**Hand-over note: school robot**

I visited a small maker of school coding kits that sells through educational dealers. They need a 3D-printed two-wheel educational robot, 200 a year. Pupils write a program, load it and watch it run on a desk or floor.

What it has to do:

- Follow a 12 mm black tape line on white board, and notice a 100 mm high box from 300 mm away.
- Signal with tones and with two coloured lights.
- Reach 0.5 m/s on the flat and climb a 10 degree ramp.
- Turn on the spot in a lane 250 mm wide.
- Run for 1.5 hours on a charge. Reckon on an average draw of 3.5 W.

What it has to put up with:

- A pupil's hand: 50 N pressed flat on its upper surfaces, or pushing the top of its face from in front or behind.
- A pupil holding a wheel still while the program runs. Nothing may burn out.
- A sunny window sill, up to 45 °C.

What it has to fit:

- A storage compartment of 150 x 150 mm, 90 mm high. Mass up to 500 g, so that a child can carry it in one hand.
- The leads that schools already own: USB Mini-B for programs, and 12 V supplies with 5.5 x 2.1 mm barrel plugs. Ordinary plugs must go fully home.

The teachers want an off switch, and a robot that cannot drive off the table while it is charging. Dealers want a friendly face on the shelf. They also do their own repairs, and want to change a battery or a motor with one cross-head screwdriver and no soldering iron.

The customer is a printing workshop with an electronics bench. No moulds will be made for this product, and two people do all the assembly by hand.

---

### What the brief comes down to

Positions below are measured from the axle (y, rearward) and from the underside of the chassis (z). I design for 455 g, a weight of 4.46 N.

- **Ramp:** with 0.03 assumed for rolling, 4.46 x (0.174 + 0.03) = 0.91 N. On 33 mm wheels that is 0.91 x 0.033 / 2 = 0.015 N m each.
- **Energy:** 3.5 W x 1.5 h = 5.3 Wh.
- **Hands:** 50 N is eleven times the robot's weight, so hands size the body and driving does not.

### Choosing the running gear, battery and body split

| Choice | Taken | Rejected, and why |
|---|---|---|
| Ground contact | Two driven rear wheels, two ball castors in front | Four driven wheels: 455 - 70 + 136 = 521 g, and the tyres scrub in every turn. One middle castor: its 29 mm dome sits where the line sensors must be |
| Gearmotor | 1:48, 200 rpm at 6 V: 0.69 m/s | 1:120 gives 80 rpm and 0.28 m/s |
| Battery | Two-cell lithium pack, 7.4 V x 0.85 Ah = 6.3 Wh, 45 g | Four AA rechargeables at about 27 g each bring the robot to 518 g, without a holder |
| Upper body | Separate deck and cover | One piece could not slide into the face, because the rear wall stops it |

The wheels stand beside a narrow rear housing, 61 mm wide, behind a 120 mm front tray. The farthest corner swings about 103 mm from the axle's middle, so a turn sweeps about 206 mm.

The castors are 22 mm high and the belly clearance at the axle is 18 mm. The robot therefore stands about 3 degrees nose up. I accept that to use a stock castor.

### Driving, and being held still

The gearmotor gives 0.02 N m lasting, against 0.015 N m on the ramp. Current there is about 0.16 + 0.84 x 0.015 / 0.078 = 0.32 A, below the 0.4 A that each motor's resettable fuse holds at room temperature. A warm fuse holds less.

With the fuse alone, a held wheel would draw 6.2 V / (6 + 1.5 ohm) = 0.83 A and put about 4 W into the motor. The fuse opens at 0.8 A, so that margin is thin: 11 degrees warmer, the motor would draw 6.2 / (6.26 + 1.5) = 0.80 A and might burn out. So the bridge limits each motor to 0.4 A, set by resistors on the carrier that no program can override. A held motor then takes 0.4² x 6 = 1.0 W, close to the 0.38² x 6 = 0.9 W in its windings at lasting torque. Standing still, one coil takes most of that, so a long hold must be tested. The limit leaves 0.078 x (0.4 - 0.16) / 0.84 = 0.022 N m, enough for the ramp.

Each gearbox is clamped to an inner wall by two M3 x 25 screws from outside. Even at the motor's unlimited peak of 0.078 N m, the pair 17.5 mm apart carries 0.078 / 0.0175 = 4.5 N per screw. The motors point forward, and their straps end 0.6 mm behind the battery's bulkhead.

The usual acetal output shaft would be the weak link under a hand. With 50 N on the roof's middle above the axle, each wheel carries about 26 N at 18 mm from the bare flats: 26 x 18 / 10.4 mm³ = 45 MPa, against a yield of about 60. On the roof's edge beside one wheel, about 40 N comes on one shaft: 40 x 18 / 10.4 = 69 MPa, above yield. So the gearmotors have steel output shafts, which yield above 200 MPa. Each is 0.76 cm³ x (7.85 - 1.41) g/cm³ = about 5 g heavier.

### A face that must survive being pushed

The face is a heart, 3 mm thick, with two ultrasonic cans as eyes and a recessed smile. It is one piece with the chassis.

A bare face would fail. With 50 N at z = 51, one half at eye height carries 50 x 17 / (17.4 x 3² / 6) = 33 MPa across the print layers, where I allow 17. So each ear has a rib and buttress behind it, reaching 6.1 mm back from the face and up to z = 44. I estimate about 16 MPa with them, which must be tested.

Printing the chassis face down would turn the layers the right way. The bulkhead, cross wall and rear wall would then all print as ceilings, so it prints floor down.

The ribs also seat the ultrasonic board. A hood on the deck closes behind it with 0.3 mm play, so the module needs no screws.

### Seeing the line

The two infrared modules sit 9.8 mm either side of the middle. A 12 mm line reaches 6 mm, so a drift of 3.8 mm brings one sensor over its edge. A printed bridge drops the modules until their optics are 8 mm above the floor. The trimmer knobs face down and clear the floor by 6 mm.

### Electronics and leads

A Nano controller has the Mini-B socket that schools need. It plugs into a carrier board of 53 x 52.3 mm, which also holds the barrel socket, charger module, motor converter and dual bridge. The converter, bridge and fuses are in the circuit notes but not in the model yet; their places on the board must be laid out before release. Both sockets end flush with the rear wall. The board is lowered 2.6 mm forward of its place and slid back. Its tab enters the wall, and one screw holds it.

A plug in the barrel socket opens a contact that cuts the load, so the robot cannot drive while charging. A slide switch under the right wing turns it off.

Ten leads end in plugs on the carrier. Each kind of circuit has its own plug size. Line leads rise through two floor slots, and the LED leads hang in loops so that the cover can be lifted.

### Materials and how each piece is made

Two hundred a year without moulds means printing. PETG softens at about 75 to 80 °C. PLA does so near 60, too close to a 45 °C sill with warm motors inside.

| Piece | Material | Process | What that asks of the shape |
|---|---|---|---|
| Chassis | PETG | Filament printed, floor down | Ramped ledge, stepped seat over the front screw's head |
| Deck | PETG | Printed flat, hood up | Open hood front, to take the support out |
| Cover | PETG | Printed roof down, 0.1 mm layers | Support under the start of the front radius |
| Shelf | PETG | Printed flat | No overhang that needs support |
| Sensor bridge | PETG | Printed on its chassis face, 60 % fill | Grooves open upward |
| Battery bar | PETG | Printed flat | Bends along its layers |
| Carrier board | FR4 | Etched, placed, soldered | Two layers |

Motors, wheels, castors, sensors, controller, charger, switch and battery are bought. The M3 screws run in 16 melted-in brass inserts, so repairs do not wear the plastic.

### Building and repairing it

1. Melt in the inserts, lower the motors and screw them from the sides.
2. Fit castors, bridge and line modules from below, and the switch from above.
3. Push the eyes through the face. Lay in the battery and screw down its bar.
4. Add the shelf and carrier board. Slide the deck forward into the face and plug in the leads.
5. Fit the cover with two rear screws and one from below. Push on the wheels.

A battery change takes five screws: three for the cover and two for the bar. A motor change takes six, after pulling its wheel. Spare motors and batteries come with their leads on.

### Check against the brief

| Target | Verdict |
|---|---|
| 12 mm line | Spacing fits; reading from 8 mm to be tested |
| 100 mm box at 300 mm | Sensor axis is 73 mm high there; echo to be tested |
| Tones, two lights | Met: buzzer, blue and red LED |
| 0.5 m/s | Met: about 0.67 m/s loaded at 6 V, 0.56 at 5 V |
| 10 degree ramp | Torque is enough; tyre grip, about 0.4 needed, the fuses at 45 °C and the skids' floor gap to be tested |
| 250 mm lane | Met before skids: about 206 mm. They must stay within 125 mm of the axle's middle |
| 1.5 h at 3.5 W | 6.3 / 3.5 = 1.8 h. Idling motors and logic take 3.1 W before converter loss, so the 3.5 W is to be tested |
| 150 x 150 x 90 mm | Met before skids: 123 wide, 132 long, 78 high. They may add up to 18 mm of length, to be checked |
| 500 g | 455 g by estimate; to be weighed with skids |
| 50 N hand | Missed on the hood, at the deck's outer edge and behind the axle, where the robot tips; to be tested on the rest of the roof, the deck and the ears |
| Held wheel | Current limit keeps the motor to 1.0 W; to be tested at 45 °C |
| 45 °C | PETG has about 30 degrees in hand; to be tested with warm motors. Lithium packs can usually be charged only up to about 45 °C, so the thermistor's cut-off point must be checked |
| School plugs | Met: both sockets flush |
| Off switch, no driving on charge | Met by the circuit |
| One cross-head screwdriver | Met for battery and motors |
| Friendly face | Heart, eyes and smile are drawn; dealers have yet to judge them |
| 200 a year, two people | About four a week, without moulds; printing and assembly hours to be measured |

Weak spots, of which I accept all but the first three:

- A hand on the deck's outer edge, on the hood ahead of the castors, or on the roof behind the axle, tips the robot. Skids screwed under the tray's front and sides and behind the rear wall must catch it, their reach and floor gap worked out for the ramp.
- The ears have almost no reserve across the layers. If one cracks under test, the ribs and buttresses must be deeper.
- A flat hand on the roof meets the LEDs first. They stand 5.6 mm proud and only glue holds them, so they need a lower seat or a stop beneath. The roof itself can sag 0.4 mm before it touches the controller's header.
- There is no battery hatch.
- Left and right plugs are alike and can be swapped.

The skids are not in the model yet. Its release waits for them, for the LEDs' support, for the layout of the converter, bridge and fuses, and for tests of 50 N on the ears, the deck, the whole roof and where it tipped, of a wheel held at 45 °C and of the ramp.

design.py (build123d, millimetres) builds the pieces and their assembly, and ends with product, the parts list, where each made piece names the folder of its shop programs. Its other words: bodies: what moves as one, the first standing still; joins: how the copies of a body hold; joints: a tree, each at 0 in the pose drawn; holds_by: the pair that keeps a setting, or hand, or load; couples: gears, screws, belts and cables; rolls: how it runs on the floor; cables: drawn only; order: each copy with the way it comes from, and how far; show: about six seconds of the product at work; along: threaded on before the wire is fixed; yearly: how many are made in a year; spec: the ratings, loads, sizes and flows of such a product; drives: what moves each axis. Part 1 of 2:

FILE: design.py
"""Two-wheel printed teaching robot with ultrasonic eyes, line sensors, buzzer and two LEDs."""

import functools
import math

from build123d import *


# Body frame: x to the robot's left, y to the rear with 0 at the axle, z = 0 under the chassis.
SIDES = (1, -1)  # left, right
ON_BASE = (Align.CENTER, Align.CENTER, Align.MIN)
HANGING = (Align.CENTER, Align.CENTER, Align.MAX)
HEAD_DOWN, TO_REAR, TO_FRONT = Rot(180, 0, 0), Rot(-90, 0, 0), Rot(90, 0, 0)
PLAY = 0.3  # between printed pieces, each side
LEAD_IN = 0.4
PCB = 1.6
PIN_PITCH, PIN = 2.54, 0.64
GRIP = 0.04  # by which a contact or a hub is tighter than its pin

# Fasteners
M3_CLEAR, HEAD_CLEAR, HEAD_HIGH = 3.4, 6.2, 2.4
M2_CLEAR, M2_SUNK_HEAD = 2.4, 4.5  # ISO 10642
INSERT_D, INSERT_LONG, INSERT_SHORT, INSERT_HOLE_DEEP = 4, 6, 4, 9
BOSS_D = 8

# Chassis
TRAY_HALF, TRAY_REAR, CORNER_R = 60, -37.5, 28
FACE_Y, RIM = -95, 3
DECK_Z, DECK_T = 28, 2.4
LEDGE_Z, LEDGE_RAMP = DECK_Z - DECK_T, 2
FLOOR, WALL = 2.4, 2
REAR_Y, REAR_WALL = 18.5, 2.2
REAR_IN, FACE_IN = REAR_Y - REAR_WALL, FACE_Y + RIM
NOTCH_Z = 45.8
HEART = [(0, NOTCH_Z), (7.5, 49.7), (15, 52.8), (22, 54.4), (27.5, 54.4), (32.3, 52), (35.2, 47.5), (35.8, 42.5), (34.6, 36.5), (30.8, DECK_Z)]
EYE_PITCH, EYE_Z, EYE_HOLE = 26, 34, 16.4
SMILE_R, SMILE_ANGLE, SMILE_LOW, SMILE_WIDE, SMILE_DEEP = 26, 88, 9.6, 3.2, 1.8
USB_WINDOW, USB_Z = (11.5, 5.6), 46.2  # Mini-B
JACK_WINDOW, JACK_X = (10.6, 11.8), -15.8  # DC-005 socket for a 5.5 x 2.1 barrel plug
REAR_SCREWS = [(side * 23.4, 48.6) for side in SIDES]
POST_Y, POST, POST_SEAT, SPINE = -45, 9, 4, 3  # the cover's front screw
FACE_RIBS = [(-4.2, 4.2, EYE_Z + 4), (21.8, 25.6, EYE_Z + 10), (-25.6, -21.8, EYE_Z + 10)]  # x from, to, top
BUTTRESS_FOOT, BUTTRESS_KNEE, BUTTRESS_PLAY = (20.6, 29.2), 16, 0.6  # x from, to; z where it spreads inward; beside the ultrasonic board

# Deck and hood
HOOD_HALF, HOOD_REAR, HOOD_TOP, HOOD_R, HOOD_NOTCH_HALF = 27.5, -79.7, 48.2, 5, 5.5
TONGUE_X, TONGUE_WIDE, TONGUE_LONG, DECK_SLIDE, HOOD_LEAD_IN = 27.4, 3, 1.6, 2, 2
BUZZER_AT, BUZZER_D, BUZZER_SEAT, BUZZER_PROUD = (44.2, -53.8), 12, 13.6, 5.3
BUZZER_HIGH, BUZZER_PINS = 6.5, 7.6

# Cover and shelf
COVER_HALF, COVER_FRONT, ROOF_Z, COVER_R, COVER_CHAMFER = 30.5, -49, 54, 15, 5
COVER_IN = COVER_HALF - WALL
LED_X, LED_Y, LED_D = 14.4, -8.4, 5
SHELF_TOP = 29.4
SHELF_Z, SHELF_FLOOR, SHELF_LIP_Z = 26.6, 1, 33
SHELF_RELIEF = 0.4  # over the heads of the upper motor screws
ROOF_POCKET, ROOF_SKIN = (9, 7), 0.9  # over the controller's programming header

# TT gearmotor 1:48, in its own frame: shaft along z, mounting face at z = 0, can toward -x
AXLE_Z, GEARBOX_X = 15, 11.2
BOX_W, BOX_T, BOX_NOSE, BOX_WALL = 22.5, 18.8, 11.2, 1.1
BOX_MID = BOX_T / 2
CAN_FRONT, SLEEVE_END, CAN_END, CAP_END, STRAP_END = -26, -37, -47, -51, -53.4
CAN_R, CAN_FLAT, SLEEVE_FLAT = 10.1, 7.6, 8.6
MOUNT_BACK, MOUNT_PITCH = 20.5, 17.5
MOUNT_Z = [AXLE_Z - MOUNT_PITCH / 2, AXLE_Z + MOUNT_PITCH / 2]
CASE_SCREWS = [(-23, side * 5.6) for side in SIDES]
SHAFT_D, SHAFT_FLATS, SHAFT_OUT = 5.4, 3.7, 9
LUG_X, PEG_D, HOOK_X = 13.6, 4, -32
TAB_X, TAB_Y, TAB_END = -48.6, 6, -0.7  # solder tabs
MODULE, BACKLASH = 0.5, 0.14
PINION, CROWN, IDLER, SECOND, OUTPUT = 8, (26, 9), (36, 18), (27, 13), 32  # teeth
GEAR_PIN_X, GEAR_PIN_D = -MODULE * (SECOND[1] + OUTPUT) / 2, 2
MOTOR_WALL = 5

# Wheel, in its own frame: axis z, outward, z = 0 in the middle of the tread
TRACK, TYRE_R, TYRE_HALF = 97, 33, 13
RIM_HALF, RIM_IN, RIM_SEAT, RIM_LIP, LIP_T = 12.5, 22.8, 24.1, 26.5, 1.4
SPOKES, SPOKE_TIP, SPOKE_VALLEY, DIMPLE_R = 5, 3, 11.1, 15.3
HUB_D, HUB_END = 8.4, -17.3
BOWL_R, BOWL_DEEP, CAP_R = 9.3, 7.5, 4.6
BEAD_R, BEAD_Z = 1, 4.5
BLOCKS, BLOCK_ANGLE, BLOCK_SKEW, BLOCK_PHASE, TREAD_DEEP = 24, 10, 5.5, 6.5, 0.9
WHEEL_ANGLE = {1: 57, -1: -95}

# Castor, in its own frame: flange seat at z = 0, ball down
CASTOR_X, CASTOR_Y, CASTOR_TURN = 38.3, -73.8, 45
CASTOR_HIGH, DOME_R, BALL_D, CASTOR_HOLES, FLANGE_T = 22, 14.5, 15.9, 38, 1
BALL_Z = BALL_D / 2 - CASTOR_HIGH
CRIMPS, CRIMP_R = 4, 1.4
CASTOR_BOSS_Z = 8

# Sensors
SONAR_BOARD, SONAR_CAN, SONAR_PROUD = (45, 20), (16, 12), 4.5
SONAR_Y = FACE_Y - SONAR_PROUD + SONAR_CAN[1]  # front of its board
SONAR_PINS_BACK, SONAR_PINS_LONG, SONAR_HEADER_Z = 5.1, 8, -8.5
SOLDER_TAIL, SOLDER_ROOM = 1.4, 2
LINE_X, LINE_Z, LINE_WIDE, LINE_LONG = 9.8, -5.8, 10.5, 42
LINE_OPTIC, LINE_TRIMMER = 9.5, 21  # from the module's front edge
LINE_SCREW, LINE_PINS_DOWN, LINE_PINS_LONG = 33, 3, 6
LINE_SLOT, LINE_SLOT_X, LINE_SLOT_Y = (8, 10), 8.8, -36  # passes a three-way JST PH plug

# Battery and switch
PACK, PACK_Y, PACK_Z, PAD_T = (65, 24, 13), -68, 6.2, 2  # the foam pad is squeezed from 3
PACK_PLAY, BULKHEAD = 0.4, 1.6
BAR_Z, BAR_T, BAR_SCREW_X = PACK_Z + PACK[2] + PAD_T, 4, 37.5
SWITCH_AT, SWITCH_BODY, SWITCH_HOLES, SWITCH_TRAVEL, SWITCH_LEVER = (-43, -46.5), (13, 7, 8), 19, 4, 3
SWITCH_TAG_PITCH, SWITCH_TAG_LONG, SWITCH_LEVER_OUT = 4.5, 3, 8.5

# Carrier board
BOARD_HALF, BOARD_FRONT, BOARD_REAR, BOARD_R, BOARD_Z = 26.5, -36.3, REAR_IN - PLAY, 2, 30
BOARD_TOP = BOARD_Z + PCB
BOARD_SCREW, BOARD_PROP = (0, -31.5), (0, -7.5)
BOARD_TAB, BOARD_SLIDE = (8, 1.3), 2.6  # the board slides back, its tab and both sockets into the rear wall
PORT_Y = REAR_Y  # both sockets stand flush in their windows, so that ordinary plugs go right home
NANO_SIZE, NANO_USB_END, NANO_ROWS, NANO_PINS = (17.8, 43.2), 24.1, 15.24, 15  # Arduino Nano, from the middle of its pin rows
NANO_Y = PORT_Y - NANO_USB_END
ICSP_Y, ICSP_HIGH = -19, 8.5  # its upright 2 x 3 programming header
STRIP_HIGH, HEADER_BAR = 8.5, 2.5
CHARGER_SIZE, CHARGER_AT = (14, 20), (18.5, 4.5)
CHARGER_HEADERS = {"in": (2, 8.5), "out": (3, -8.5)}  # ways, y on the module
JACK_FRONT, JACK_AXIS, JACK_DEEP, JACK_HIGH = 13.7, 6.5, 9.5, 11
JACK_Z = BOARD_TOP + JACK_HIGH / 2
JACK_TABS = [(0, 0, 0), (0, 6, 0), (-4.7, 3, 90)]  # pin, sleeve, switch: x, y, turn
JST = {"ZH": dict(pitch=1.5, ends=3, deep=3.5, high=4.5, pin=0.5, drill=0.75, amps=1),
       "PH": dict(pitch=2, ends=3.9, deep=4.5, high=6, pin=0.5, drill=0.75, amps=2),
       "XH": dict(pitch=2.5, ends=4.9, deep=5.75, high=7, pin=0.64, drill=1, amps=3)}
JST_OFFSET, PLUG_PROUD = -0.55, 2
ROW_Y = (-31.7, -23.8, -13.2)
# Each circuit has a size of plug of its own; only left and right, or blue and red, are alike.
CONNECTORS = {"Power": ("XH", 3), "Switch": ("XH", 2), "Pair": ("PH", 2), "Line": ("PH", 3), "Sonar": ("PH", 4), "LED": ("ZH", 2), "Buzzer": ("ZH", 3)}
SOCKETS = {  # kind, x, y
    "battery": ("Power", -20.3, ROW_Y[0]),
    "switch": ("Switch", -21.8, ROW_Y[1]),
    "left motor": ("Pair", 13.4, ROW_Y[1]),
    "right motor": ("Pair", -13.4, ROW_Y[1]),
    "left line": ("Line", 9.4, ROW_Y[0]),
    "right line": ("Line", -9.4, ROW_Y[0]),
    "sonar": ("Sonar", 20.3, ROW_Y[0]),
    "blue LED": ("LED", 16.2, ROW_Y[2]),
    "red LED": ("LED", 22.2, ROW_Y[2]),
    "buzzer": ("Buzzer", 21.8, ROW_Y[1]),
}

# The castors are taller than the belly clearance, so the body stands nose up about the axle.
CASTOR_DROP = AXLE_Z - BALL_Z
NOSE_UP = math.degrees(math.atan2(CASTOR_DROP, -CASTOR_Y) - math.asin((TYRE_R - BALL_D / 2) / math.hypot(CASTOR_DROP, CASTOR_Y)))
BODY = Pos(0, 0, TYRE_R) * Rot(-NOSE_UP, 0, 0) * Pos(0, 0, -AXLE_Z)


# ---------------------------------------------------------------- shared outlines

def polar(radius, degrees):
    return radius * math.cos(math.radians(degrees)), radius * math.sin(math.radians(degrees))


def across(y):
    """The x-z plane at y; it extrudes toward the front."""
    return Plane.XZ.offset(-y)


def row(count, pitch):
    return [(n - (count - 1) / 2) * pitch for n in range(count)]


def span(x0, x1, y0, y1, z0, z1):
    """A block between the given faces."""
    return Solid.make_box(abs(x1 - x0), abs(y1 - y0), abs(z1 - z0), Plane((min(x0, x1), min(y0, y1), min(z0, z1))))


def tray_outline(z, inset=0, rear=TRAY_REAR):
    with BuildSketch(Plane.XY.offset(z)) as outline:
        with Locations((0, rear)):
            Rectangle(2 * (TRAY_HALF - inset), rear - FACE_Y - inset, align=(Align.CENTER, Align.MAX))
        fillet(outline.vertices().group_by(Axis.Y)[0], CORNER_R - inset)
    return outline.sketch


def cover_solid(inset, bottom, rear):
    """The housing's outer shape, or the room inside it."""
    half, front, top = COVER_HALF - inset, COVER_FRONT + inset, ROOF_Z - inset
    with BuildPart() as solid:
        with BuildSketch(Plane.YZ) as side:
            Polygon((front, bottom), (rear, bottom), (rear, top), (front, top), align=None)
            fillet(side.vertices().group_by(Axis.Y)[-1].sort_by(Axis.X)[0], COVER_R - inset)
        extrude(amount=half, both=True)
        flanks = [edge for face in solid.faces().filter_by(Plane.YZ) for edge in face.edges()]
        chamfer([e for e in flanks if e.center().Z > bottom + 1 and e.center().Y < rear - 1], COVER_CHAMFER - inset * (2 - math.sqrt(2)))
    return solid.part


def castor_holes():
    reach = [polar(end * CASTOR_HOLES / 2, CASTOR_TURN) for end in SIDES]
    return [(side * (CASTOR_X + x), CASTOR_Y + y) for side in SIDES for x, y in reach]


LINE_SCREWS = [(side * LINE_X, FACE_Y + LINE_SCREW) for side in SIDES]
BAR_SCREWS = [(side * BAR_SCREW_X, PACK_Y) for side in SIDES]
SWITCH_SCREWS = [(SWITCH_AT[0] + x, SWITCH_AT[1]) for x in row(2, SWITCH_HOLES)]
WALL_IN = GEARBOX_X - MOTOR_WALL
WALL_LUG = (-MOUNT_BACK - 4.5, -MOUNT_BACK + 4.5)


# ---------------------------------------------------------------- printed pieces

def make_chassis():
    with BuildPart() as chassis:
        # Front tray, with a ramped ledge for the deck
        extrude(tray_outline(0), DECK_Z)
        room_rear = TRAY_REAR - WALL
        ramp_z = LEDGE_Z - LEDGE_RAMP - 0.4
        extrude(tray_outline(FLOOR, RIM, room_rear), ramp_z - FLOOR, mode=Mode.SUBTRACT)
        extrude(tray_outline(ramp_z, RIM, room_rear), LEDGE_RAMP, taper=37, mode=Mode.SUBTRACT)
        ledge = LEDGE_RAMP * math.tan(math.radians(37))
        extrude(tray_outline(ramp_z, RIM + ledge, room_rear - ledge), DECK_Z, mode=Mode.SUBTRACT)
        extrude(tray_outline(LEDGE_Z, RIM), DECK_T, mode=Mode.SUBTRACT)
        add(span(-COVER_HALF, COVER_HALF, room_rear - 2 * ledge, TRAY_REAR, FLOOR, DECK_Z), mode=Mode.SUBTRACT)

        # Heart face, eyes and smile
        with BuildSketch(across(FACE_IN)):
            with BuildLine():
                Spline(*HEART)
                Spline(*[(-x, z) for x, z in HEART])
                Line(HEART[-1], (-HEART[-1][0], DECK_Z))
            make_face()
        extrude(amount=RIM)
        with Locations(*[Pos(x, FACE_IN, EYE_Z) * TO_REAR for x in row(2, EYE_PITCH)]):
            CounterSinkHole(EYE_HOLE / 2, EYE_HOLE / 2 + LEAD_IN, RIM, 90)
        with BuildSketch(across(FACE_Y)) as smile:
            with BuildLine():
                CenterArc((0, SMILE_LOW + SMILE_R), SMILE_R, -90 - SMILE_ANGLE / 2, SMILE_ANGLE)
            trace(line_width=SMILE_WIDE)
            fillet(smile.vertices(), 1)
        extrude(amount=-SMILE_DEEP, mode=Mode.SUBTRACT)

        # Ribs that stiffen the face and seat the ultrasonic board, and pockets for the deck's tongues
        for x0, x1, top in FACE_RIBS:
            add(span(x0, x1, FACE_IN, SONAR_Y, FLOOR, top))
        with Locations(*[(side * TONGUE_X, FACE_IN, LEDGE_Z) for side in SIDES]):
            Box(TONGUE_WIDE + 2 * PLAY, TONGUE_LONG, DECK_T + PLAY, align=(Align.CENTER, Align.MAX, Align.MIN), mode=Mode.SUBTRACT)
        # The middle rib is notched round the solder joints of that board's header
        with BuildSketch(Plane.YZ):
            with Locations((SONAR_Y, EYE_Z + SONAR_HEADER_Z)):
                Polygon((-SOLDER_ROOM, -SOLDER_ROOM), (0, -2 * SOLDER_ROOM), (0, 2 * SOLDER_ROOM), (-SOLDER_ROOM, SOLDER_ROOM), align=None)
        extrude(amount=FACE_RIBS[0][1], both=True, mode=Mode.SUBTRACT)
        # Behind each ear a buttress deepens the outer rib beside the board, and spreads over the castor's boss
        (foot_in, foot_out), inner, (outer, top) = BUTTRESS_FOOT, SONAR_BOARD[0] / 2 + BUTTRESS_PLAY, FACE_RIBS[1][1:]
        with BuildSketch(across(SONAR_Y + PCB)):
            Polygon((foot_in, FLOOR), (foot_out, FLOOR), (foot_out, CASTOR_BOSS_Z), (outer, LEDGE_Z), (outer, top),
                    (inner, top), (inner, BUTTRESS_KNEE), (foot_in, CASTOR_BOSS_Z), align=None)
            mirror(about=Plane.YZ)
        extrude(amount=SONAR_Y + PCB - FACE_IN)
        tops = [edge for face in chassis.faces().filter_by(Plane.XY) if abs(face.center().Z - top) < 0.01 for edge in face.edges()]
        chamfer([e for e in tops if abs(e.center().X) > outer - 0.01 or e.center().Y > SONAR_Y + PCB - 0.01], LEAD_IN)  # lead-in for the hood

        # Rear floor and rear wall with its ports
        add(span(-COVER_HALF, COVER_HALF, TRAY_REAR, REAR_Y, 0, FLOOR))
        with BuildSketch(across(REAR_Y)) as wall:
            Rectangle(2 * COVER_HALF, ROOF_Z, align=(Align.CENTER, Align.MIN))
            chamfer(wall.vertices().group_by(Axis.Y)[-1], COVER_CHAMFER)
            with Locations(*REAR_SCREWS):
                Circle(M3_CLEAR / 2, mode=Mode.SUBTRACT)
        extrude(amount=REAR_WALL)
        # The board's tab has a blind pocket; it and both windows have a lead-in inside
        tab_pocket = (BOARD_TAB[0] + 2 * PLAY, PCB + 2 * PLAY)
        for x, z, (wide, high), deep in ((0, USB_Z, USB_WINDOW, REAR_WALL), (JACK_X, JACK_Z, JACK_WINDOW, REAR_WALL),
                                         (0, BOARD_Z + PCB / 2, tab_pocket, BOARD_TAB[1])):
            mouth = Plane((x, REAR_IN, z), x_dir=(1, 0, 0), z_dir=(0, 1, 0))
            with BuildSketch(mouth):
                Rectangle(wide, high)
            extrude(amount=deep, mode=Mode.SUBTRACT)
            with BuildSketch(mouth):
                Rectangle(wide + 2 * LEAD_IN, high + 2 * LEAD_IN)
            extrude(amount=LEAD_IN, taper=45, mode=Mode.SUBTRACT)

        # Cross wall for the motors' inserts; its top locates the shelf
        add(span(-GEARBOX_X, GEARBOX_X, *WALL_LUG, FLOOR, SHELF_Z + SHELF_FLOOR))
        chamfer(chassis.edges(Select.LAST).group_by(Axis.Z)[-1], LEAD_IN)
        # Motor walls: slots for the idle shaft end and the peg, insert holes, corner posts
        for side in SIDES:
            add(span(side * WALL_IN, side * GEARBOX_X, CAN_FRONT, REAR_IN, FLOOR, SHELF_Z))
            add(span(side * (COVER_HALF - RIM), side * COVER_HALF, BOX_NOSE + 1, REAR_IN, FLOOR, SHELF_Z))
            face = Plane((side * GEARBOX_X, 0, 0), x_dir=(0, 1, 0), z_dir=(1, 0, 0))
            for y, wide, deep in ((0, SHAFT_D + 2, MOTOR_WALL), (GEAR_PIN_X, PEG_D + 2 * PLAY, 2.4)):
                with BuildSketch(face):
                    with Locations((y, AXLE_Z + BOX_W / 2)):
                        SlotCenterToCenter(BOX_W, wide, rotation=90)
                        with Locations((0, SHELF_Z - AXLE_Z - BOX_W / 2)):
                            RegularPolygon(wide / 2 + 2 * LEAD_IN, 4)  # lead-in
                extrude(amount=-side * deep, mode=Mode.SUBTRACT)
            with Locations(*[Pos(side * GEARBOX_X, -MOUNT_BACK, z) * Rot(0, side * 90, 0) for z in MOUNT_Z]):
                CounterSinkHole(INSERT_D / 2, INSERT_D / 2 + LEAD_IN, INSERT_HOLE_DEEP, 90)
        with Locations((*BOARD_PROP, FLOOR)):
            Box(2 * WALL_IN, BOSS_D, SHELF_Z - FLOOR, align=ON_BASE)

        # Post for the cover's front screw, on a spine that ties the tray to the motor walls
        with Locations((0, POST_Y, FLOOR)):
            Box(POST, POST, LEDGE_Z - FLOOR, align=ON_BASE)
        add(span(-SPINE / 2, SPINE / 2, POST_Y, BOARD_SCREW[1], FLOOR, LEDGE_Z))

        # Posts for the board's screw and the battery bar
        add(span(-BOSS_D / 2, BOSS_D / 2, BOARD_SCREW[1] - BOSS_D / 2, WALL_LUG[0], FLOOR, SHELF_Z))
        with Locations(*[(x, y, FLOOR) for x, y in BAR_SCREWS]):
            Cylinder(BOSS_D / 2, BAR_Z - FLOOR, align=ON_BASE)
        with Locations((*BOARD_SCREW, SHELF_Z), *[(x, y, BAR_Z) for x, y in BAR_SCREWS]):
            CounterSinkHole(INSERT_D / 2, INSERT_D / 2 + LEAD_IN, INSERT_HOLE_DEEP, 90)

        # Battery cradle: saddles with a horn in front, and end stops that are low where the leads leave
        pack_front, pack_rear = (PACK_Y + end * (PACK[1] / 2 + PACK_PLAY) for end in (-1, 1))
        pack_end = PACK[0] / 2 + PACK_PLAY
        for side in SIDES:
            add(span(side * 16, side * 18, pack_front, pack_rear, FLOOR, PACK_Z))
            add(span(side * 12.5, side * 20.5, pack_front - 3, pack_front, FLOOR, PACK_Z + 6))
            add(span(side * pack_end, side * (pack_end + BULKHEAD), PACK_Y - 3, PACK_Y + 3, FLOOR, BAR_Z - 4))
            add(span(side * pack_end, side * (pack_end + BULKHEAD), PACK_Y, pack_rear, FLOOR, PACK_Z + 4))
        # A closed bulkhead, braced on the post, carries the pack's whole rear face and shields it from the motors
        add(span(-pack_end - BULKHEAD, pack_end + BULKHEAD, pack_rear, pack_rear + BULKHEAD, FLOOR, BAR_Z))
        chamfer(chassis.edges(Select.LAST).group_by(Axis.Z)[-1].filter_by(Axis.X), LEAD_IN)
        add(span(-POST / 2, POST / 2, pack_rear + BULKHEAD, POST_Y, FLOOR, BAR_Z - 2))

        # The post's bore; two square steps let the printer bridge the head's seat
        with Locations((0, POST_Y)):
            Cylinder(M3_CLEAR / 2, LEDGE_Z, align=ON_BASE, mode=Mode.SUBTRACT)
            Cylinder(HEAD_CLEAR / 2, POST_SEAT, align=ON_BASE, mode=Mode.SUBTRACT)
            Box(HEAD_CLEAR - 1.2, M3_CLEAR + 0.1, POST_SEAT + 0.2, align=ON_BASE, mode=Mode.SUBTRACT)
            Box(M3_CLEAR + 0.1, M3_CLEAR + 0.1, POST_SEAT + 0.4, align=ON_BASE, mode=Mode.SUBTRACT)

        # Bosses for the inserts of castors and line modules; blind ones keep the screws from the pack
        for places, top, deep in ((castor_holes(), CASTOR_BOSS_Z, CASTOR_BOSS_Z), (LINE_SCREWS, PACK_Z, PACK_Z - 1)):
            with Locations(*places):
                Cylinder(BOSS_D / 2, top, align=ON_BASE)
                with Locations(HEAD_DOWN):
                    CounterSinkHole(INSERT_D / 2, INSERT_D / 2 + LEAD_IN, deep, 90)

        # Floor: sunk holes and the slot for the switch, wire slots
        with Locations(*[Pos(x, y) * HEAD_DOWN for x, y in SWITCH_SCREWS]):
            CounterSinkHole(M2_CLEAR / 2, M2_SUNK_HEAD / 2, FLOOR, 90)
        with BuildSketch():
            with Locations(SWITCH_AT):
                Rectangle(SWITCH_LEVER + SWITCH_TRAVEL + 1, SWITCH_LEVER + 1)
            with Locations(*[(side * LINE_SLOT_X, LINE_SLOT_Y) for side in SIDES]):
                RectangleRounded(*LINE_SLOT, 2)
        extrude(amount=FLOOR, mode=Mode.SUBTRACT)
    return chassis.part


def make_deck():
    front = FACE_IN + PLAY
    room_half, room_top = FACE_RIBS[1][1] + PLAY, EYE_Z + SONAR_BOARD[1] / 2 + 0.4
    with BuildPart() as deck:
        extrude(tray_outline(LEDGE_Z, RIM + PLAY), DECK_T)
        with BuildSketch(across(HOOD_REAR)) as hood:
            with Locations((0, DECK_Z)):
                Rectangle(2 * HOOD_HALF, HOOD_TOP - DECK_Z, align=(Align.CENTER, Align.MIN))
            fillet(hood.vertices().group_by(Axis.Y)[-1], HOOD_R)
            Polygon((0, NOTCH_Z), (HOOD_NOTCH_HALF, HOOD_TOP), (-HOOD_NOTCH_HALF, HOOD_TOP), align=None, mode=Mode.SUBTRACT)
        extrude(amount=HOOD_REAR - front)

        # Room for the ultrasonic board, with a rib behind each of its ends; the ribs' feet ramp a leaning board upright
        rib = SONAR_Y + PCB + PLAY
        with BuildSketch(Plane.YZ):
            Polygon((front, LEDGE_Z), (rib + HOOD_LEAD_IN, LEDGE_Z), (rib, LEDGE_Z + 2 * HOOD_LEAD_IN), (rib, room_top), (front, room_top), align=None)
        extrude(amount=room_half, both=True, mode=Mode.SUBTRACT)
        add(span(2 - SONAR_BOARD[0] / 2, SONAR_BOARD[0] / 2 - 2, front, HOOD_REAR - 1.6, LEDGE_Z, room_top), mode=Mode.SUBTRACT)
        # Tongues that slide into the face
        with Locations(*[(side * TONGUE_X, front, LEDGE_Z) for side in SIDES]):
            Box(TONGUE_WIDE, TONGUE_LONG, DECK_T, align=(Align.CENTER, Align.MAX, Align.MIN))
        chamfer(deck.edges().filter_by(Axis.X).group_by(Axis.Y)[0].group_by(Axis.Z)[-1], 0.6)
        # Opening for the wires, notched so that the deck slides back past the shelf, and the eye for the front screw
        add(cover_solid(WALL, LEDGE_Z, TRAY_REAR + COVER_R), mode=Mode.SUBTRACT)
        add(span(-COVER_HALF - PLAY, COVER_HALF + PLAY, TRAY_REAR - DECK_SLIDE, TRAY_REAR, LEDGE_Z, DECK_Z), mode=Mode.SUBTRACT)
        with Locations((0, POST_Y, DECK_Z)):
            Cylinder(POST / 2, DECK_T, align=HANGING)
            CounterSinkHole(M3_CLEAR / 2, M3_CLEAR / 2 + LEAD_IN, DECK_T, 90)

        # Buzzer seat; the hole in its floor centres the pins
        with Locations((*BUZZER_AT, DECK_Z)):
            CounterBoreHole(BUZZER_PINS / 2 + 0.8, BUZZER_SEAT / 2, BUZZER_HIGH - BUZZER_PROUD)
    return deck.part


def make_cover():
    with BuildPart() as room:
        add(cover_solid(WALL, DECK_Z, REAR_IN))
        # It leaves a boss for the front screw
        with BuildSketch(Plane.XY.offset(DECK_Z)):
            with Locations((0, POST_Y - BOSS_D / 2)):
                SlotCenterToCenter(BOSS_D, BOSS_D, rotation=90)
        extrude(amount=ROOF_Z, mode=Mode.SUBTRACT)
    with BuildPart() as cover:
        add(cover_solid(0, DECK_Z, REAR_IN))
        add(room.part, mode=Mode.SUBTRACT)
        add(span(-COVER_HALF, COVER_HALF, TRAY_REAR, REAR_IN, DECK_Z, SHELF_TOP), mode=Mode.SUBTRACT)

        # Insert bosses, filled into the corners of the roof
        with BuildSketch(across(REAR_IN)):
            with Locations(*REAR_SCREWS):
                Circle(BOSS_D / 2)
                Rectangle(BOSS_D, ROOF_Z - WALL - REAR_SCREWS[0][1], align=(Align.CENTER, Align.MIN))
        extrude(amount=INSERT_HOLE_DEEP + WALL)
        with Locations(*[Pos(x, REAR_IN, z) * TO_REAR for x, z in REAR_SCREWS], Pos(0, POST_Y, DECK_Z) * HEAD_DOWN):
            CounterSinkHole(INSERT_D / 2, INSERT_D / 2 + LEAD_IN, INSERT_HOLE_DEEP, 90)

        # Pocket for the controller's programming header, with a collar that keeps the roof stiff
        with Locations((0, NANO_Y + ICSP_Y, ROOF_Z - ROOF_SKIN)):
            Box(ROOF_POCKET[0] + 2 * WALL, ROOF_POCKET[1] + 2 * WALL, 2 * WALL, align=HANGING)
            Box(*ROOF_POCKET, 2 * WALL, align=HANGING, mode=Mode.SUBTRACT)

        with Locations(*[(side * LED_X, LED_Y, ROOF_Z) for side in SIDES]):
            Hole(LED_D / 2 + 0.1, WALL)
    return cover.part


def make_shelf():
    """Roofs the motors, and carries the board and the cover."""
    front, rear = TRAY_REAR + PLAY, REAR_IN - PLAY
    seat = BOARD_HALF - 1.2
    with BuildPart() as shelf:
        add(span(-COVER_HALF, COVER_HALF, front, rear, SHELF_Z, SHELF_TOP))
        # Seat for the board's edges, with room for the leads under it
        add(span(PLAY - COVER_IN, COVER_IN - PLAY, front, rear, SHELF_TOP, BOARD_Z))
        add(span(-seat, seat, BOARD_FRONT + 1.2, BOARD_REAR - 1.2, SHELF_Z + SHELF_FLOOR, BOARD_Z), mode=Mode.SUBTRACT)
        add(span(-3, 3, BOARD_REAR - 1.2, rear, SHELF_Z + SHELF_FLOOR, BOARD_Z), mode=Mode.SUBTRACT)  # vent; the front rim stays whole, as it carries the cover
        # Lips that locate the cover
        for side in SIDES:
            add(span(side * (BOARD_HALF + 0.4), side * (COVER_IN - PLAY), front, rear, BOARD_Z, SHELF_LIP_Z))
        chamfer([e for e in shelf.edges().filter_by(Axis.Y).group_by(Axis.Z)[-1] if abs(e.center().X) > BOARD_HALF + 1], 0.5)
        # Screw boss, a prop under the board's middle, and the window that sits over the cross wall
        with Locations((*BOARD_SCREW, SHELF_Z), (*BOARD_PROP, SHELF_Z)):
            Cylinder(BOSS_D / 2, BOARD_Z - SHELF_Z, align=ON_BASE)
        with Locations((*BOARD_SCREW, BOARD_Z)):
            CounterSinkHole(M3_CLEAR / 2, M3_CLEAR / 2 + LEAD_IN, None, 90)
        add(span(-GEARBOX_X - PLAY, GEARBOX_X + PLAY, WALL_LUG[0] - PLAY, WALL_LUG[1] + PLAY, SHELF_Z, BOARD_Z), mode=Mode.SUBTRACT)
        # Reliefs keep its edges off the heads of the upper motor screws
        with Locations(*[(side * COVER_HALF, -MOUNT_BACK, SHELF_Z) for side in SIDES]):
            Box(2 * (COVER_HALF - GEARBOX_X - BOX_T + PLAY), HEAD_CLEAR, SHELF_RELIEF, align=ON_BASE, mode=Mode.SUBTRACT)
    return shelf.part


def make_sensor_bridge():
    """Spaces both line modules from the floor and keeps them parallel"""
    with BuildPart() as bridge:
        Box(2 * (LINE_X + LINE_WIDE / 2 + WALL), 10, PCB - LINE_Z, align=HANGING)
        fillet(bridge.edges().filter_by(Axis.Z), 1)
        with Locations(*[(side * LINE_X, 0, LINE_Z) for side in SIDES]):
            Box(LINE_WIDE + 2 * PLAY, 10, PCB, align=HANGING, mode=Mode.SUBTRACT)
            Hole(M3_CLEAR / 2)
    return bridge.part


def make_battery_bar():
    """Holds the pack in its cradle through a foam pad"""
    with BuildPart() as bar:
        with BuildSketch():
            SlotCenterToCenter(2 * BAR_SCREW_X, 10)
        extrude(amount=BAR_T)
        with Locations((0, 0, BAR_T)), GridLocations(2 * BAR_SCREW_X, 0, 2, 1):
            CounterBoreHole(M3_CLEAR / 2, HEAD_CLEAR / 2, HEAD_HIGH)
    return bar.part


# ---------------------------------------------------------------- carrier board and what stands on it

JACK_AT = (JACK_X, PORT_Y - JACK_FRONT)


def socket_pins(name):
    kind, x, y = SOCKETS[name]
    series, ways = CONNECTORS[kind]
    return [(x + step, y) for step in row(ways, JST[series]["pitch"])]


def charger_pins(end):
    """The pins of one header, in the module's own frame."""
    ways, y = CHARGER_HEADERS[end]
    return [(x, y) for x in row(ways, PIN_PITCH)]


def board_outline():
    with BuildSketch() as outline:
        with Locations((0, (BOARD_FRONT + BOARD_REAR) / 2)):
            RectangleRounded(2 * BOARD_HALF, BOARD_REAR - BOARD_FRONT, BOARD_R)
        with Locations((0, BOARD_REAR)):
            Rectangle(*BOARD_TAB, align=(Align.CENTER, Align.MIN))
        fillet([v for v in outline.vertices() if abs(v.X) < BOARD_TAB[0]], 0.6)
    return outline.sketch


def make_carrier_board():
    """The bare board"""
    with BuildPart() as board:
        with BuildSketch():
            add(board_outline())
            with Locations(BOARD_SCREW):
                Circle(1.6, mode=Mode.SUBTRACT)
            with Locations((0, NANO_Y)), GridLocations(NANO_ROWS, PIN_PITCH, 2, NANO_PINS):
                Circle(0.5, mode=Mode.SUBTRACT)
            with Locations(CHARGER_AT), Locations(*charger_pins("in"), *charger_pins("out")):
                Circle(0.5, mode=Mode.SUBTRACT)
            for name, (kind, *_) in SOCKETS.items():
                with Locations(*socket_pins(name)):
                    Circle(JST[CONNECTORS[kind][0]]["drill"] / 2, mode=Mode.SUBTRACT)
            for x, y, turn in JACK_TABS:
                with Locations((JACK_AT[0] + x, JACK_AT[1] + y)):
                    SlotOverall(3, 1, rotation=turn, mode=Mode.SUBTRACT)
        extrude(amount=PCB)
    return board.part


def make_socket_strip():
    with BuildPart() as strip:
        Box(HEADER_BAR, NANO_PINS * PIN_PITCH, STRIP_HIGH, align=ON_BASE)
        with GridLocations(0, PIN_PITCH, 1, NANO_PINS):
            Box(0.3, 0.6, 3, align=HANGING)
            with Locations((0, 0, 2)):
                Box(PIN - GRIP, PIN - GRIP, STRIP_HIGH, align=ON_BASE, mode=Mode.SUBTRACT)
    return strip.part


def make_controller_board():
    """Arduino Nano; the underside of its board is z = 0."""
    with BuildPart() as board:
        Box(*NANO_SIZE, PCB, align=ON_BASE)
        with GridLocations(NANO_SIZE[0] - 2.6, NANO_SIZE[1] - 2.6, 2, 2):
            Hole(0.85)
        add(make_controller_pins(), mode=Mode.SUBTRACT)
    return board.part


def make_controller_pins():
    with BuildPart() as pins:
        with Locations((0, 0, PCB + 1)), GridLocations(NANO_ROWS, PIN_PITCH, 2, NANO_PINS):
            Box(PIN, PIN, 11, align=HANGING)
        with Locations((0, ICSP_Y, PCB + ICSP_HIGH)), GridLocations(PIN_PITCH, PIN_PITCH, 3, 2):
            Box(PIN, PIN, ICSP_HIGH + PCB + SOLDER_TAIL, align=HANGING)
    return pins.part


def make_controller_parts():
    with BuildPart() as parts:
        with GridLocations(NANO_ROWS, 0, 2, 1):
            Box(HEADER_BAR, NANO_PINS * PIN_PITCH, HEADER_BAR, align=HANGING)
        with Locations((0, ICSP_Y, PCB)):
            Box(3 * PIN_PITCH, 2 * PIN_PITCH, HEADER_BAR, align=ON_BASE)
        add(make_controller_pins(), mode=Mode.SUBTRACT)
        with Locations((0, 4, PCB)):
            Box(7, 7, 1.1, rotation=(0, 0, 45), align=ON_BASE)  # processor
        with Locations((0, -6, PCB)):
            Box(6, 3.5, 2.2, align=ON_BASE)  # reset button
        with Locations((0, -11, 0)):
            Box(6.5, 3.5, 1.6, align=HANGING)  # 5 V regulator
        with Locations((0, 8, 0)):
            Box(4, 10, 1.6, align=HANGING)  # USB bridge
    return parts.part


def make_controller_socket():
    """USB Mini-B receptacle, 7.7 x 3.9."""
    half = [(3.2, 0), (3.2, 1.2), (3.85, 1.9), (3.85, 3.9)]
    with BuildPart() as socket:
        with BuildSketch(across(NANO_USB_END)) as shell:
            with Locations((0, PCB)):
                Polygon(*half, *[(-x, z) for x, z in reversed(half)], align=None)
        extrude(amount=9)
        extrude(offset(shell.sketch, -0.35, kind=Kind.INTERSECTION, mode=Mode.PRIVATE), 6, dir=(0, -1, 0), mode=Mode.SUBTRACT)
        with Locations((0, NANO_USB_END - 4, PCB + 2.3)):
            Box(5, 5, 1.2)  # tongue
    return socket.part


def charger_header(end):
    ways, y = CHARGER_HEADERS[end]
    with BuildPart() as header:
        with Locations((0, y)):
            Box(ways * PIN_PITCH, HEADER_BAR, HEADER_BAR, align=HANGING)
        with Locations((0, 0, -HEADER_BAR - 3)), Locations(*charger_pins(end)):
            Box(PIN, PIN, 8, align=ON_BASE)
    return header.part


def make_charger_header():
    return charger_header("in")


def make_charger_output_header():
    return charger_header("out")


def make_charger_board():
    """Two-cell charger module; the underside of its board is z = 0"""
    with BuildPart() as board:
        Box(*CHARGER_SIZE, PCB, align=ON_BASE)
        with Locations(*charger_pins("in"), *charger_pins("out")):
            Hole(0.5)
    return board.part


def make_charger_parts():
    with BuildPart() as parts:
        with Locations((-2, -3, PCB)):
            Box(4, 4, 0.9, align=ON_BASE)  # charge controller
        with Locations((2, 3, PCB)):
            Cylinder(2.9, 3, align=ON_BASE)  # coil
        with Locations((-4.5, 3.5, PCB), (4, -3.5, PCB)):
            Box(1.6, 3.2, 1.2, align=ON_BASE)  # capacitors
    return parts.part


def make_barrel_socket():
    """For a 5.5 x 2.1 plug; its mouth looks to +y."""
    with BuildPart() as body:
        add(span(-4.5, 4.5, JACK_FRONT - 3.5, JACK_FRONT, 0, JACK_HIGH))
        with BuildSketch(across(JACK_FRONT)):
            Rectangle(9, JACK_AXIS, align=(Align.CENTER, Align.MIN))
            with Locations((0, JACK_AXIS)):
                Circle(4.05)
        extrude(amount=14.5)
        with BuildSketch(across(JACK_FRONT)):
            with Locations((0, JACK_AXIS)):
                Circle(3.2)
        extrude(amount=JACK_DEEP, mode=Mode.SUBTRACT)
    return body.part


def make_barrel_contacts():
    with BuildPart() as metal:
        with BuildSketch(across(JACK_FRONT - 1)):
            with Locations((0, JACK_AXIS)):
                Circle(1)
        extrude(amount=JACK_DEEP - 1)
        fillet(metal.edges().group_by(Axis.Y)[-1], 0.7)
        for x, y, turn in JACK_TABS:
            with Locations((x, y, -3.3)):
                Box(2.8, 0.5, 6.6 if turn else 3.3, rotation=(0, 0, turn), align=ON_BASE)
    return metal.part


def jst_size(series, ways):
    size = JST[series]
    return (ways - 1) * size["pitch"] + size["ends"], size["deep"], size["high"]


def jst_socket(series, ways):
    wide, deep, high = jst_size(series, ways)
    with BuildPart() as socket:
        with Locations((0, JST_OFFSET)):
            Box(wide, deep, high, align=ON_BASE)
            with Locations((0, 0, 1.5)):
                Box(wide - 1.2, deep - 1.2, high, align=ON_BASE, mode=Mode.SUBTRACT)
                Box((ways - 1) * JST[series]["pitch"], deep, high, align=(Align.CENTER, Align.MIN, Align.MIN), mode=Mode.SUBTRACT)  # keyway
        with GridLocations(JST[series]["pitch"], 0, ways, 1), Locations((0, 0, -3.3)):
            Box(JST[series]["pin"], JST[series]["pin"], high + 2.5, align=ON_BASE)
    return socket.part


def jst_plug(series, ways):
    wide, deep, high = jst_size(series, ways)
    with BuildPart() as plug:
        with Locations((0, JST_OFFSET, 1.5)):
            Box(wide - 1.2, deep - 1.2, high + PLUG_PROUD - 1.5, align=ON_BASE)
            Box((ways - 1) * JST[series]["pitch"] - 0.2, deep / 2, high, align=(Align.CENTER, Align.MIN, Align.MIN))  # key
        with Locations((0, JST_OFFSET, high + PLUG_PROUD)):
            Box(wide, deep, 0.8, align=HANGING)  # finger flange
        with GridLocations(JST[series]["pitch"], 0, ways, 1):
            Box(JST[series]["pin"] - GRIP, JST[series]["pin"] - GRIP, high, align=ON_BASE, mode=Mode.SUBTRACT)
    return plug.part


def make_power_socket():
    return jst_socket(*CONNECTORS["Power"])


def make_power_plug():
    return jst_plug(*CONNECTORS["Power"])


def make_switch_socket():
    return jst_socket(*CONNECTORS["Switch"])


def make_switch_plug():
    return jst_plug(*CONNECTORS["Switch"])


def make_pair_socket():
    return jst_socket(*CONNECTORS["Pair"])


def make_pair_plug():
    return jst_plug(*CONNECTORS["Pair"])


def make_line_socket():
    return jst_socket(*CONNECTORS["Line"])


def make_line_plug():
    return jst_plug(*CONNECTORS["Line"])


def make_sonar_socket():
    return jst_socket(*CONNECTORS["Sonar"])


def make_sonar_plug():
    return jst_plug(*CONNECTORS["Sonar"])


def make_led_socket():
    return jst_socket(*CONNECTORS["LED"])


def make_led_plug():
    return jst_plug(*CONNECTORS["LED"])


def make_buzzer_socket():
    return jst_socket(*CONNECTORS["Buzzer"])


def make_buzzer_plug():
    return jst_plug(*CONNECTORS["Buzzer"])


# ---------------------------------------------------------------- gearmotor

def spur(teeth, plane):
    """Involute teeth of 20 degrees; the first points along x."""
    pitch = MODULE * teeth / 2
    base, root, tip = pitch * math.cos(math.radians(20)), pitch - 1.2 * MODULE, pitch + 0.8 * MODULE

    def half_angle(radius):
        involute = [math.tan(a) - a for a in (math.acos(base / pitch), math.acos(min(base / radius, 1)))]
        return math.degrees((math.pi * MODULE - BACKLASH) / 4 / pitch + involute[0] - involute[1])

    with BuildSketch(plane) as gear:
        with BuildLine():
            for n in range(teeth):
                rise, fall = ([polar(r, 360 * n / teeth + way * half_angle(r)) for r in (root, pitch, tip)] for way in (-1, 1))
                ThreePointArc(*rise)
                Line(rise[2], fall[2])
                ThreePointArc(*fall)
                Line(fall[0], polar(root, 360 * (n + 1) / teeth - half_angle(root)))
        make_face()
    return gear.sketch


def on_rotor(x):
    return Plane((x, 0, BOX_MID), x_dir=(0, 1, 0), z_dir=(1, 0, 0))


def can_section(x, radius, flat):
    with BuildSketch(on_rotor(x)) as section:
        Circle(radius)
        Rectangle(2 * radius + 1, 2 * flat, mode=Mode.INTERSECT)
    return section.sketch


@functools.cache
def gearbox_shell():
    mounts = [(-MOUNT_BACK, y) for y in row(2, MOUNT_PITCH)]
    with BuildPart() as shell:
        add(span(CAN_FRONT, BOX_NOSE, -BOX_W / 2, BOX_W / 2, 0, BOX_T))
        fillet(shell.edges().filter_by(Axis.Z).group_by(Axis.X)[-1], 5)
        chamfer(shell.faces().sort_by(Axis.Z)[0].edges() + shell.faces().sort_by(Axis.Z)[-1].edges(), 0.4)
        extrude(can_section(CAN_FRONT, BOX_W / 2 - 0.1, SLEEVE_FLAT), SLEEVE_END - CAN_FRONT)
        with Locations((HOOK_X, 0, BOX_MID)):
            Box(3, 4, BOX_T)  # hooks for the strap
        extrude(can_section(CAN_FRONT, CAN_R, CAN_FLAT), SLEEVE_END - CAN_FRONT, mode=Mode.SUBTRACT)
        with BuildSketch(Plane.XY.offset(BOX_WALL)):
            with Locations(((CAN_FRONT + BOX_NOSE) / 2, 0)):
                RectangleRounded(BOX_NOSE - CAN_FRONT - 2 * BOX_WALL, BOX_W - 2 * BOX_WALL, 3.9)
            with Locations(*mounts, *CASE_SCREWS):
                Circle(2.4, mode=Mode.SUBTRACT)
        extrude(amount=BOX_T - 2 * BOX_WALL, mode=Mode.SUBTRACT)
        with BuildSketch(on_rotor(CAN_FRONT)):
            Circle(3.1)
        extrude(amount=BOX_WALL, mode=Mode.SUBTRACT)
        with BuildSketch(Plane.XY.offset(BOX_MID)):
            with Locations((LUG_X, 0)):
                RectangleRounded(2 * (LUG_X - BOX_NOSE) + 0.2, 5, 0.1)
                Circle(1.4, mode=Mode.SUBTRACT)
        extrude(amount=1.3, both=True)
        Cylinder(3.6, 8.1, align=ON_BASE)  # long bearing of the output shaft
        with Locations((GEAR_PIN_X, 0, -2)):
            Cylinder(PEG_D / 2, 6.5, align=ON_BASE)  # peg outside, seat of the crown gear inside
        with Locations((GEAR_PIN_X, 0, 0.4)):
            Cylinder(GEAR_PIN_D / 2, BOX_T - 0.8, align=ON_BASE, mode=Mode.SUBTRACT)
        Hole(SHAFT_D / 2 + 0.05)
        with Locations(*mounts):
            Hole(1.6)
        with Locations(*[(x, y, BOX_T) for x, y in CASE_SCREWS]):
            CounterBoreHole(1, 1.8, 1.5, 16)
    return shell.part


def make_gearbox_case():
    return split(gearbox_shell(), Plane.XY.offset(BOX_MID), Keep.BOTTOM)


def make_gearbox_lid():
    return split(gearbox_shell(), Plane.XY.offset(BOX_MID), Keep.TOP)


def make_gearbox_pin_and_screws():
    with BuildPart() as steel:
        with Locations((GEAR_PIN_X, 0, 0.4)):
            Cylinder(GEAR_PIN_D / 2, BOX_T - 0.8, align=ON_BASE)
        with Locations(*[(x, y, BOX_T - 1.5) for x, y in CASE_SCREWS]):
            Cylinder(1, 14, align=HANGING)
            Cylinder(1.7, 1.3, align=ON_BASE)
    return steel.part


def make_motor_strap():
    with BuildPart() as strap:
        with BuildSketch(Plane.XZ):
            with Locations((HOOK_X + 3.5, BOX_MID)):
                Rectangle(HOOK_X + 3.5 - STRAP_END, 2 * SLEEVE_FLAT + 1.2, align=(Align.MAX, Align.CENTER))
                Rectangle(HOOK_X + 2.9 - STRAP_END, 2 * SLEEVE_FLAT, align=(Align.MAX, Align.CENTER), mode=Mode.SUBTRACT)
        extrude(amount=4, both=True)
        with Locations((HOOK_X, 0, BOX_MID)):
            Box(3, 4.4, BOX_T, mode=Mode.SUBTRACT)
    return strap.part


def make_motor_can():
    with BuildPart() as can:
        extrude(can_section(CAN_FRONT, CAN_R, CAN_FLAT), CAN_END - CAN_FRONT)
        extrude(can_section(CAN_FRONT - 0.6, CAN_R - 0.6, CAN_FLAT - 0.6), CAN_END - CAN_FRONT, mode=Mode.SUBTRACT)
        with Locations(on_rotor(CAN_FRONT)):
            Cylinder(3.1, 1.6, align=ON_BASE)  # front bush
            Hole(1.03)
    return can.part


def make_motor_magnets():
    with BuildPart() as magnets:
        with BuildSketch(on_rotor(CAN_FRONT - 3)):
            Circle(CAN_R - 0.6)
            Circle(6.8, mode=Mode.SUBTRACT)
            Rectangle(2 * CAN_R, 11, mode=Mode.INTERSECT)
        extrude(amount=-12)
    return magnets.part


def make_motor_end_cap():
    with BuildPart() as cap:
        extrude(can_section(CAN_END, CAN_R, CAN_FLAT), CAP_END - CAN_END)
        fillet(cap.faces().sort_by(Axis.X)[0].edges(), 1)
        extrude(can_section(CAN_END, CAN_R - 1.2, CAN_FLAT - 1.2), CAP_END - CAN_END + 1, mode=Mode.SUBTRACT)
        with Locations(on_rotor(CAP_END)):
            Cylinder(4, CAP_END - STRAP_END - 0.6, align=HANGING)  # rear bush
            Hole(1.03)
        add(make_motor_brushes(), mode=Mode.SUBTRACT)
    return cap.part

def make_motor_brushes():
    with BuildPart() as brushes:
        for side in SIDES:
            with BuildSketch(on_rotor(TAB_X)):
                with BuildLine():
                    Polyline((side * TAB_Y, TAB_END - BOX_MID), (side * TAB_Y, -5), (side * 2.2, -2), (side * 2.2, 1.5))
                    offset(amount=0.15)
                make_face()
            extrude(amount=0.9, both=True)
    return brushes.part


def make_motor_capacitor():
    """Ceramic disc across the tabs, against brush noise."""
    with BuildPart() as capacitor:
        with Locations((TAB_X, 0, TAB_END)):
            Cylinder(2.2, 1.6)
            fillet(capacitor.edges().filter_by(GeomType.CIRCLE), 0.6)
        with Locations((TAB_X, 0, TAB_END + 0.3)):
            Cylinder(0.25, 2 * TAB_Y - 0.3, rotation=(90, 0, 0))
    return capacitor.part


def make_motor_rotor():
    with BuildPart() as rotor:
        with Locations(on_rotor(CAP_END - 1.5)):
            Cylinder(1, 35, align=ON_BASE)
        with Locations(on_rotor(CAP_END + 1.1)):
            Cylinder(2, 6, align=ON_BASE)  # commutator
        with Locations(on_rotor(CAN_FRONT - 0.7)):
            Cylinder(1.8, 2, align=HANGING)  # thrust collar
        with BuildSketch(on_rotor(CAN_FRONT - 5)):
            Circle(6.4)
            Circle(5.4, mode=Mode.SUBTRACT)
            with PolarLocations(6, 3, 60):
                Rectangle(3, 1.8, mode=Mode.SUBTRACT)
            with PolarLocations(3, 3):
                Rectangle(6, 1.8)
        extrude(amount=-8)
    return rotor.part


def make_motor_windings():
    with BuildPart() as windings:
        with Locations(on_rotor(CAN_FRONT - 9)), PolarLocations(3.45, 3):
            Box(2.7, 4.6, 11.5)
            Box(2.7, 1.8, 8, mode=Mode.SUBTRACT)
    return windings.part


def make_motor_pinion():
    with BuildPart() as pinion:
        extrude(spur(PINION, on_rotor(GEAR_PIN_X - 5.2)), -4.5)
        with Locations(on_rotor(0)):
            Cylinder(1, -2 * CAN_FRONT, mode=Mode.SUBTRACT)
    return pinion.part


def make_crown_gear():
    pitch = MODULE * CROWN[0] / 2
    pitch_z = BOX_MID - MODULE * PINION / 2
    with BuildPart() as gear:
        with Locations((0, 0, 4.6)):
            Cylinder(pitch + 0.8, 1.2, align=ON_BASE)
            Cylinder(pitch + 0.8, pitch_z - 5.2, align=ON_BASE)
        with Locations((0, 0, 5.8)):
            Cylinder(pitch - 0.5, 2, align=ON_BASE, mode=Mode.SUBTRACT)
        with BuildSketch(Plane.YZ.offset(pitch - 0.4), mode=Mode.PRIVATE) as flank:
            with Locations((0, pitch_z - 0.6)):
                Polygon((-0.48, 0), (0.48, 0), (0.1, 1), (-0.1, 1), align=None)
        tooth = extrude(flank.sketch, 1.1, mode=Mode.PRIVATE)
        with PolarLocations(0, CROWN[0]):
            add(tooth)
        extrude(spur(CROWN[1], Plane.XY.offset(5.8)), 4.2)
        Hole(GEAR_PIN_D / 2 + 0.04)
    return gear.part


def make_idler_gear():
    with BuildPart() as gear:
        extrude(spur(IDLER[0], Plane.XY.offset(8.2)), 1.6)
        extrude(spur(IDLER[1], Plane.XY.offset(9.8)), 4.4)
        Hole(SHAFT_D / 2 + 0.05)
    return gear.part


def make_second_gear():
    with BuildPart() as gear:
        with Locations((0, 0, 10.1)):
            Cylinder(2, 2, align=ON_BASE)
        extrude(spur(SECOND[0], Plane.XY.offset(12.1)), 1.9)
        extrude(spur(SECOND[1], Plane.XY.offset(14)), 3.6)
        Hole(GEAR_PIN_D / 2 + 0.04)
    return gear.part


def make_output_shaft():
    with BuildPart() as shaft:
        with Locations((0, 0, BOX_MID)):
            Cylinder(SHAFT_D / 2, BOX_T + 2 * SHAFT_OUT)
        chamfer(shaft.edges().filter_by(GeomType.CIRCLE), 0.3)
        with Locations((0, 0, 0.5 - SHAFT_OUT), (0, 0, BOX_T + SHAFT_OUT - 0.5)), GridLocations(0, SHAFT_FLATS + 2, 1, 2):
            Box(SHAFT_D, 2, 2 * SHAFT_OUT - 2, mode=Mode.SUBTRACT)
    return shaft.part


def make_output_gear():
    with BuildPart() as gear:
        extrude(spur(OUTPUT, Plane.XY.offset(14.3)), 3.3)
        Cylinder(SHAFT_D / 2, BOX_T, align=ON_BASE, mode=Mode.SUBTRACT)
    return gear.part


# ---------------------------------------------------------------- wheel and castor

def star(z, inset=0):
    """The five spokes seen along the axle."""
    corners = []
    for n in range(SPOKES):
        turn = 360 * n / SPOKES
        tip = math.degrees(math.atan2(SPOKE_TIP - inset, RIM_IN))
        corners += [polar(RIM_IN + 0.7, turn - tip), polar(RIM_IN + 0.7, turn + tip), polar(SPOKE_VALLEY - inset, turn + 180 / SPOKES)]
    with BuildSketch(Plane.XY.offset(z)) as spokes:
        Polygon(*corners, align=None)
        fillet([v for v in spokes.vertices() if math.hypot(v.X, v.Y) < RIM_IN], 2.5 + inset)
    return spokes.sketch


def make_wheel_rim():
    spoke_back, bowl_floor = RIM_HALF - 6, RIM_HALF - BOWL_DEEP
    with BuildPart() as rim:
        # Domed star, hollow behind, with a rib under each spoke
        extrude(star(spoke_back), RIM_HALF - spoke_back)
        with BuildSketch(Plane.XZ):
            with BuildLine():
                RadiusArc((0, RIM_HALF), (RIM_SEAT, RIM_HALF - 2), 150)
                Polyline((RIM_SEAT, RIM_HALF - 2), (RIM_SEAT, 0), (0, 0), (0, RIM_HALF))
            make_face()
        revolve(axis=Axis.Z, mode=Mode.INTERSECT)
        extrude(star(spoke_back, 1), 2.5, mode=Mode.SUBTRACT)
        with BuildSketch(Plane.XZ, mode=Mode.PRIVATE) as web:
            Polygon((2, -4), (RIM_IN + 0.3, spoke_back - 3), (RIM_IN + 0.3, spoke_back + 3), (2, spoke_back + 3), align=None)
        rib = extrude(web.sketch, 0.6, both=True, mode=Mode.PRIVATE)
        with PolarLocations(0, SPOKES):
            add(rib)
        with Locations((0, 0, RIM_HALF)), PolarLocations(DIMPLE_R, SPOKES):
            Cylinder(1.25, 2, align=HANGING, mode=Mode.SUBTRACT)

        # Barrel with a rounded lip at each end
        with BuildSketch(Plane.XZ) as barrel:
            half = [(RIM_SEAT, RIM_HALF - LIP_T), (RIM_LIP, RIM_HALF - LIP_T), (RIM_LIP, RIM_HALF), (RIM_IN, RIM_HALF)]
            Polygon(*half, *[(r, -z) for r, z in reversed(half)], align=None)
            fillet([v for v in barrel.vertices() if abs(v.Y) > RIM_HALF - 0.1], 0.9)
        revolve(axis=Axis.Z)
        with Locations((0, 0, BEAD_Z)):
            Torus(RIM_IN, BEAD_R)  # bead that stiffens the barrel behind the spokes

        # Bowl with the closed cap, and the hub
        with Locations((0, 0, bowl_floor - 1.2)):
            Cone(BOWL_R - 0.6, BOWL_R + 1, BOWL_DEEP, align=ON_BASE)
        with Locations((0, 0, HUB_END)):
            Cylinder(HUB_D / 2, bowl_floor - HUB_END, align=ON_BASE)
        with BuildSketch(Plane.XZ) as bowl:
            Polygon((0, RIM_HALF - 3.5), (CAP_R, RIM_HALF - 3.5), (CAP_R + 0.3, bowl_floor),
                    (BOWL_R - 1.5, bowl_floor), (BOWL_R, RIM_HALF), (0, RIM_HALF), align=None)
            fillet(bowl.vertices().sort_by_distance((CAP_R, RIM_HALF - 3.5))[0], 0.8)
        revolve(axis=Axis.Z, mode=Mode.SUBTRACT)
        with Locations((0, 0, bowl_floor)), PolarLocations(CAP_R + 0.4, SPOKES, 180 / SPOKES):
            Box(1.6, 0.8, 2, align=ON_BASE)  # ribs at the cap's foot
        # Socket for the TT shaft, 5.4 with two flats 3.7 apart
        with BuildSketch(Plane.XY.offset(HUB_END)):
            Circle(SHAFT_D / 2)
            Rectangle(SHAFT_D + 1, SHAFT_FLATS - GRIP, mode=Mode.INTERSECT)
        extrude(amount=GEARBOX_X + BOX_T + SHAFT_OUT - TRACK / 2 - HUB_END, mode=Mode.SUBTRACT)
    return rim.part


def make_tyre():
    long, skew = (TYRE_R * math.radians(angle) for angle in (BLOCK_ANGLE, BLOCK_SKEW))
    seat, floor, shoulder = RIM_HALF - LIP_T, TYRE_R - TREAD_DEEP, (TYRE_R - 3.3, 12.3)
    with BuildPart() as blocks:
        with BuildSketch(Plane.XZ):
            with BuildLine():
                Spline((TYRE_R, 0), (TYRE_R - 0.35, 5.5), (TYRE_R - 1.3, 10), (TYRE_R - 3, 12.3), tangents=[(0, 1), (-1, 0.9)])
                Polyline((TYRE_R - 3, 12.3), (TYRE_R - 3.9, 12.3), (floor - 2, 9), (floor - 1, 0), (TYRE_R, 0))
            make_face()
        revolve(axis=Axis.Z)
        with BuildSketch(Plane.YZ.offset(TYRE_R - 5)):
            Polygon((-long / 2 - skew, 0.9), (long / 2 - skew, 0.9), (long / 2, 6), (-long / 2, 6), align=None)  # chevron
            with Locations((0, 7.6)):
                Rectangle(long, 4.5, align=(Align.CENTER, Align.MIN))  # shoulder block
        extrude(amount=6, mode=Mode.INTERSECT)
        mirror(about=Plane.XY)
    with BuildPart() as tyre:
        # Hollow casing, with a bead behind each lip of the rim
        with BuildSketch(Plane.XZ):
            with BuildLine():
                Spline(shoulder, (floor - 1.3, 10), (floor - 0.35, 5.5), (floor, 0), (floor - 0.35, -5.5), (floor - 1.3, -10), (shoulder[0], -shoulder[1]))
                for end in SIDES:
                    heel = (RIM_LIP + 0.1, end * (RIM_HALF - 0.4))
                    ThreePointArc((shoulder[0], end * shoulder[1]), (TYRE_R - 4.9, end * TYRE_HALF), heel)
                    Polyline(heel, (heel[0], end * seat), (RIM_SEAT, end * seat), (RIM_SEAT, end * (seat - 2)), (TYRE_R - 5.2, end * (seat - 0.5)),
                             (TYRE_R - 3.9, end * (seat - 2.2)), (TYRE_R - 2.9, 0))
            make_face()
        revolve(axis=Axis.Z)
        with PolarLocations(0, BLOCKS, BLOCK_PHASE):
            add(blocks.part)
    return tyre.part


CUP_R = BALL_D / 2 + 2.1  # room for the bed of small balls
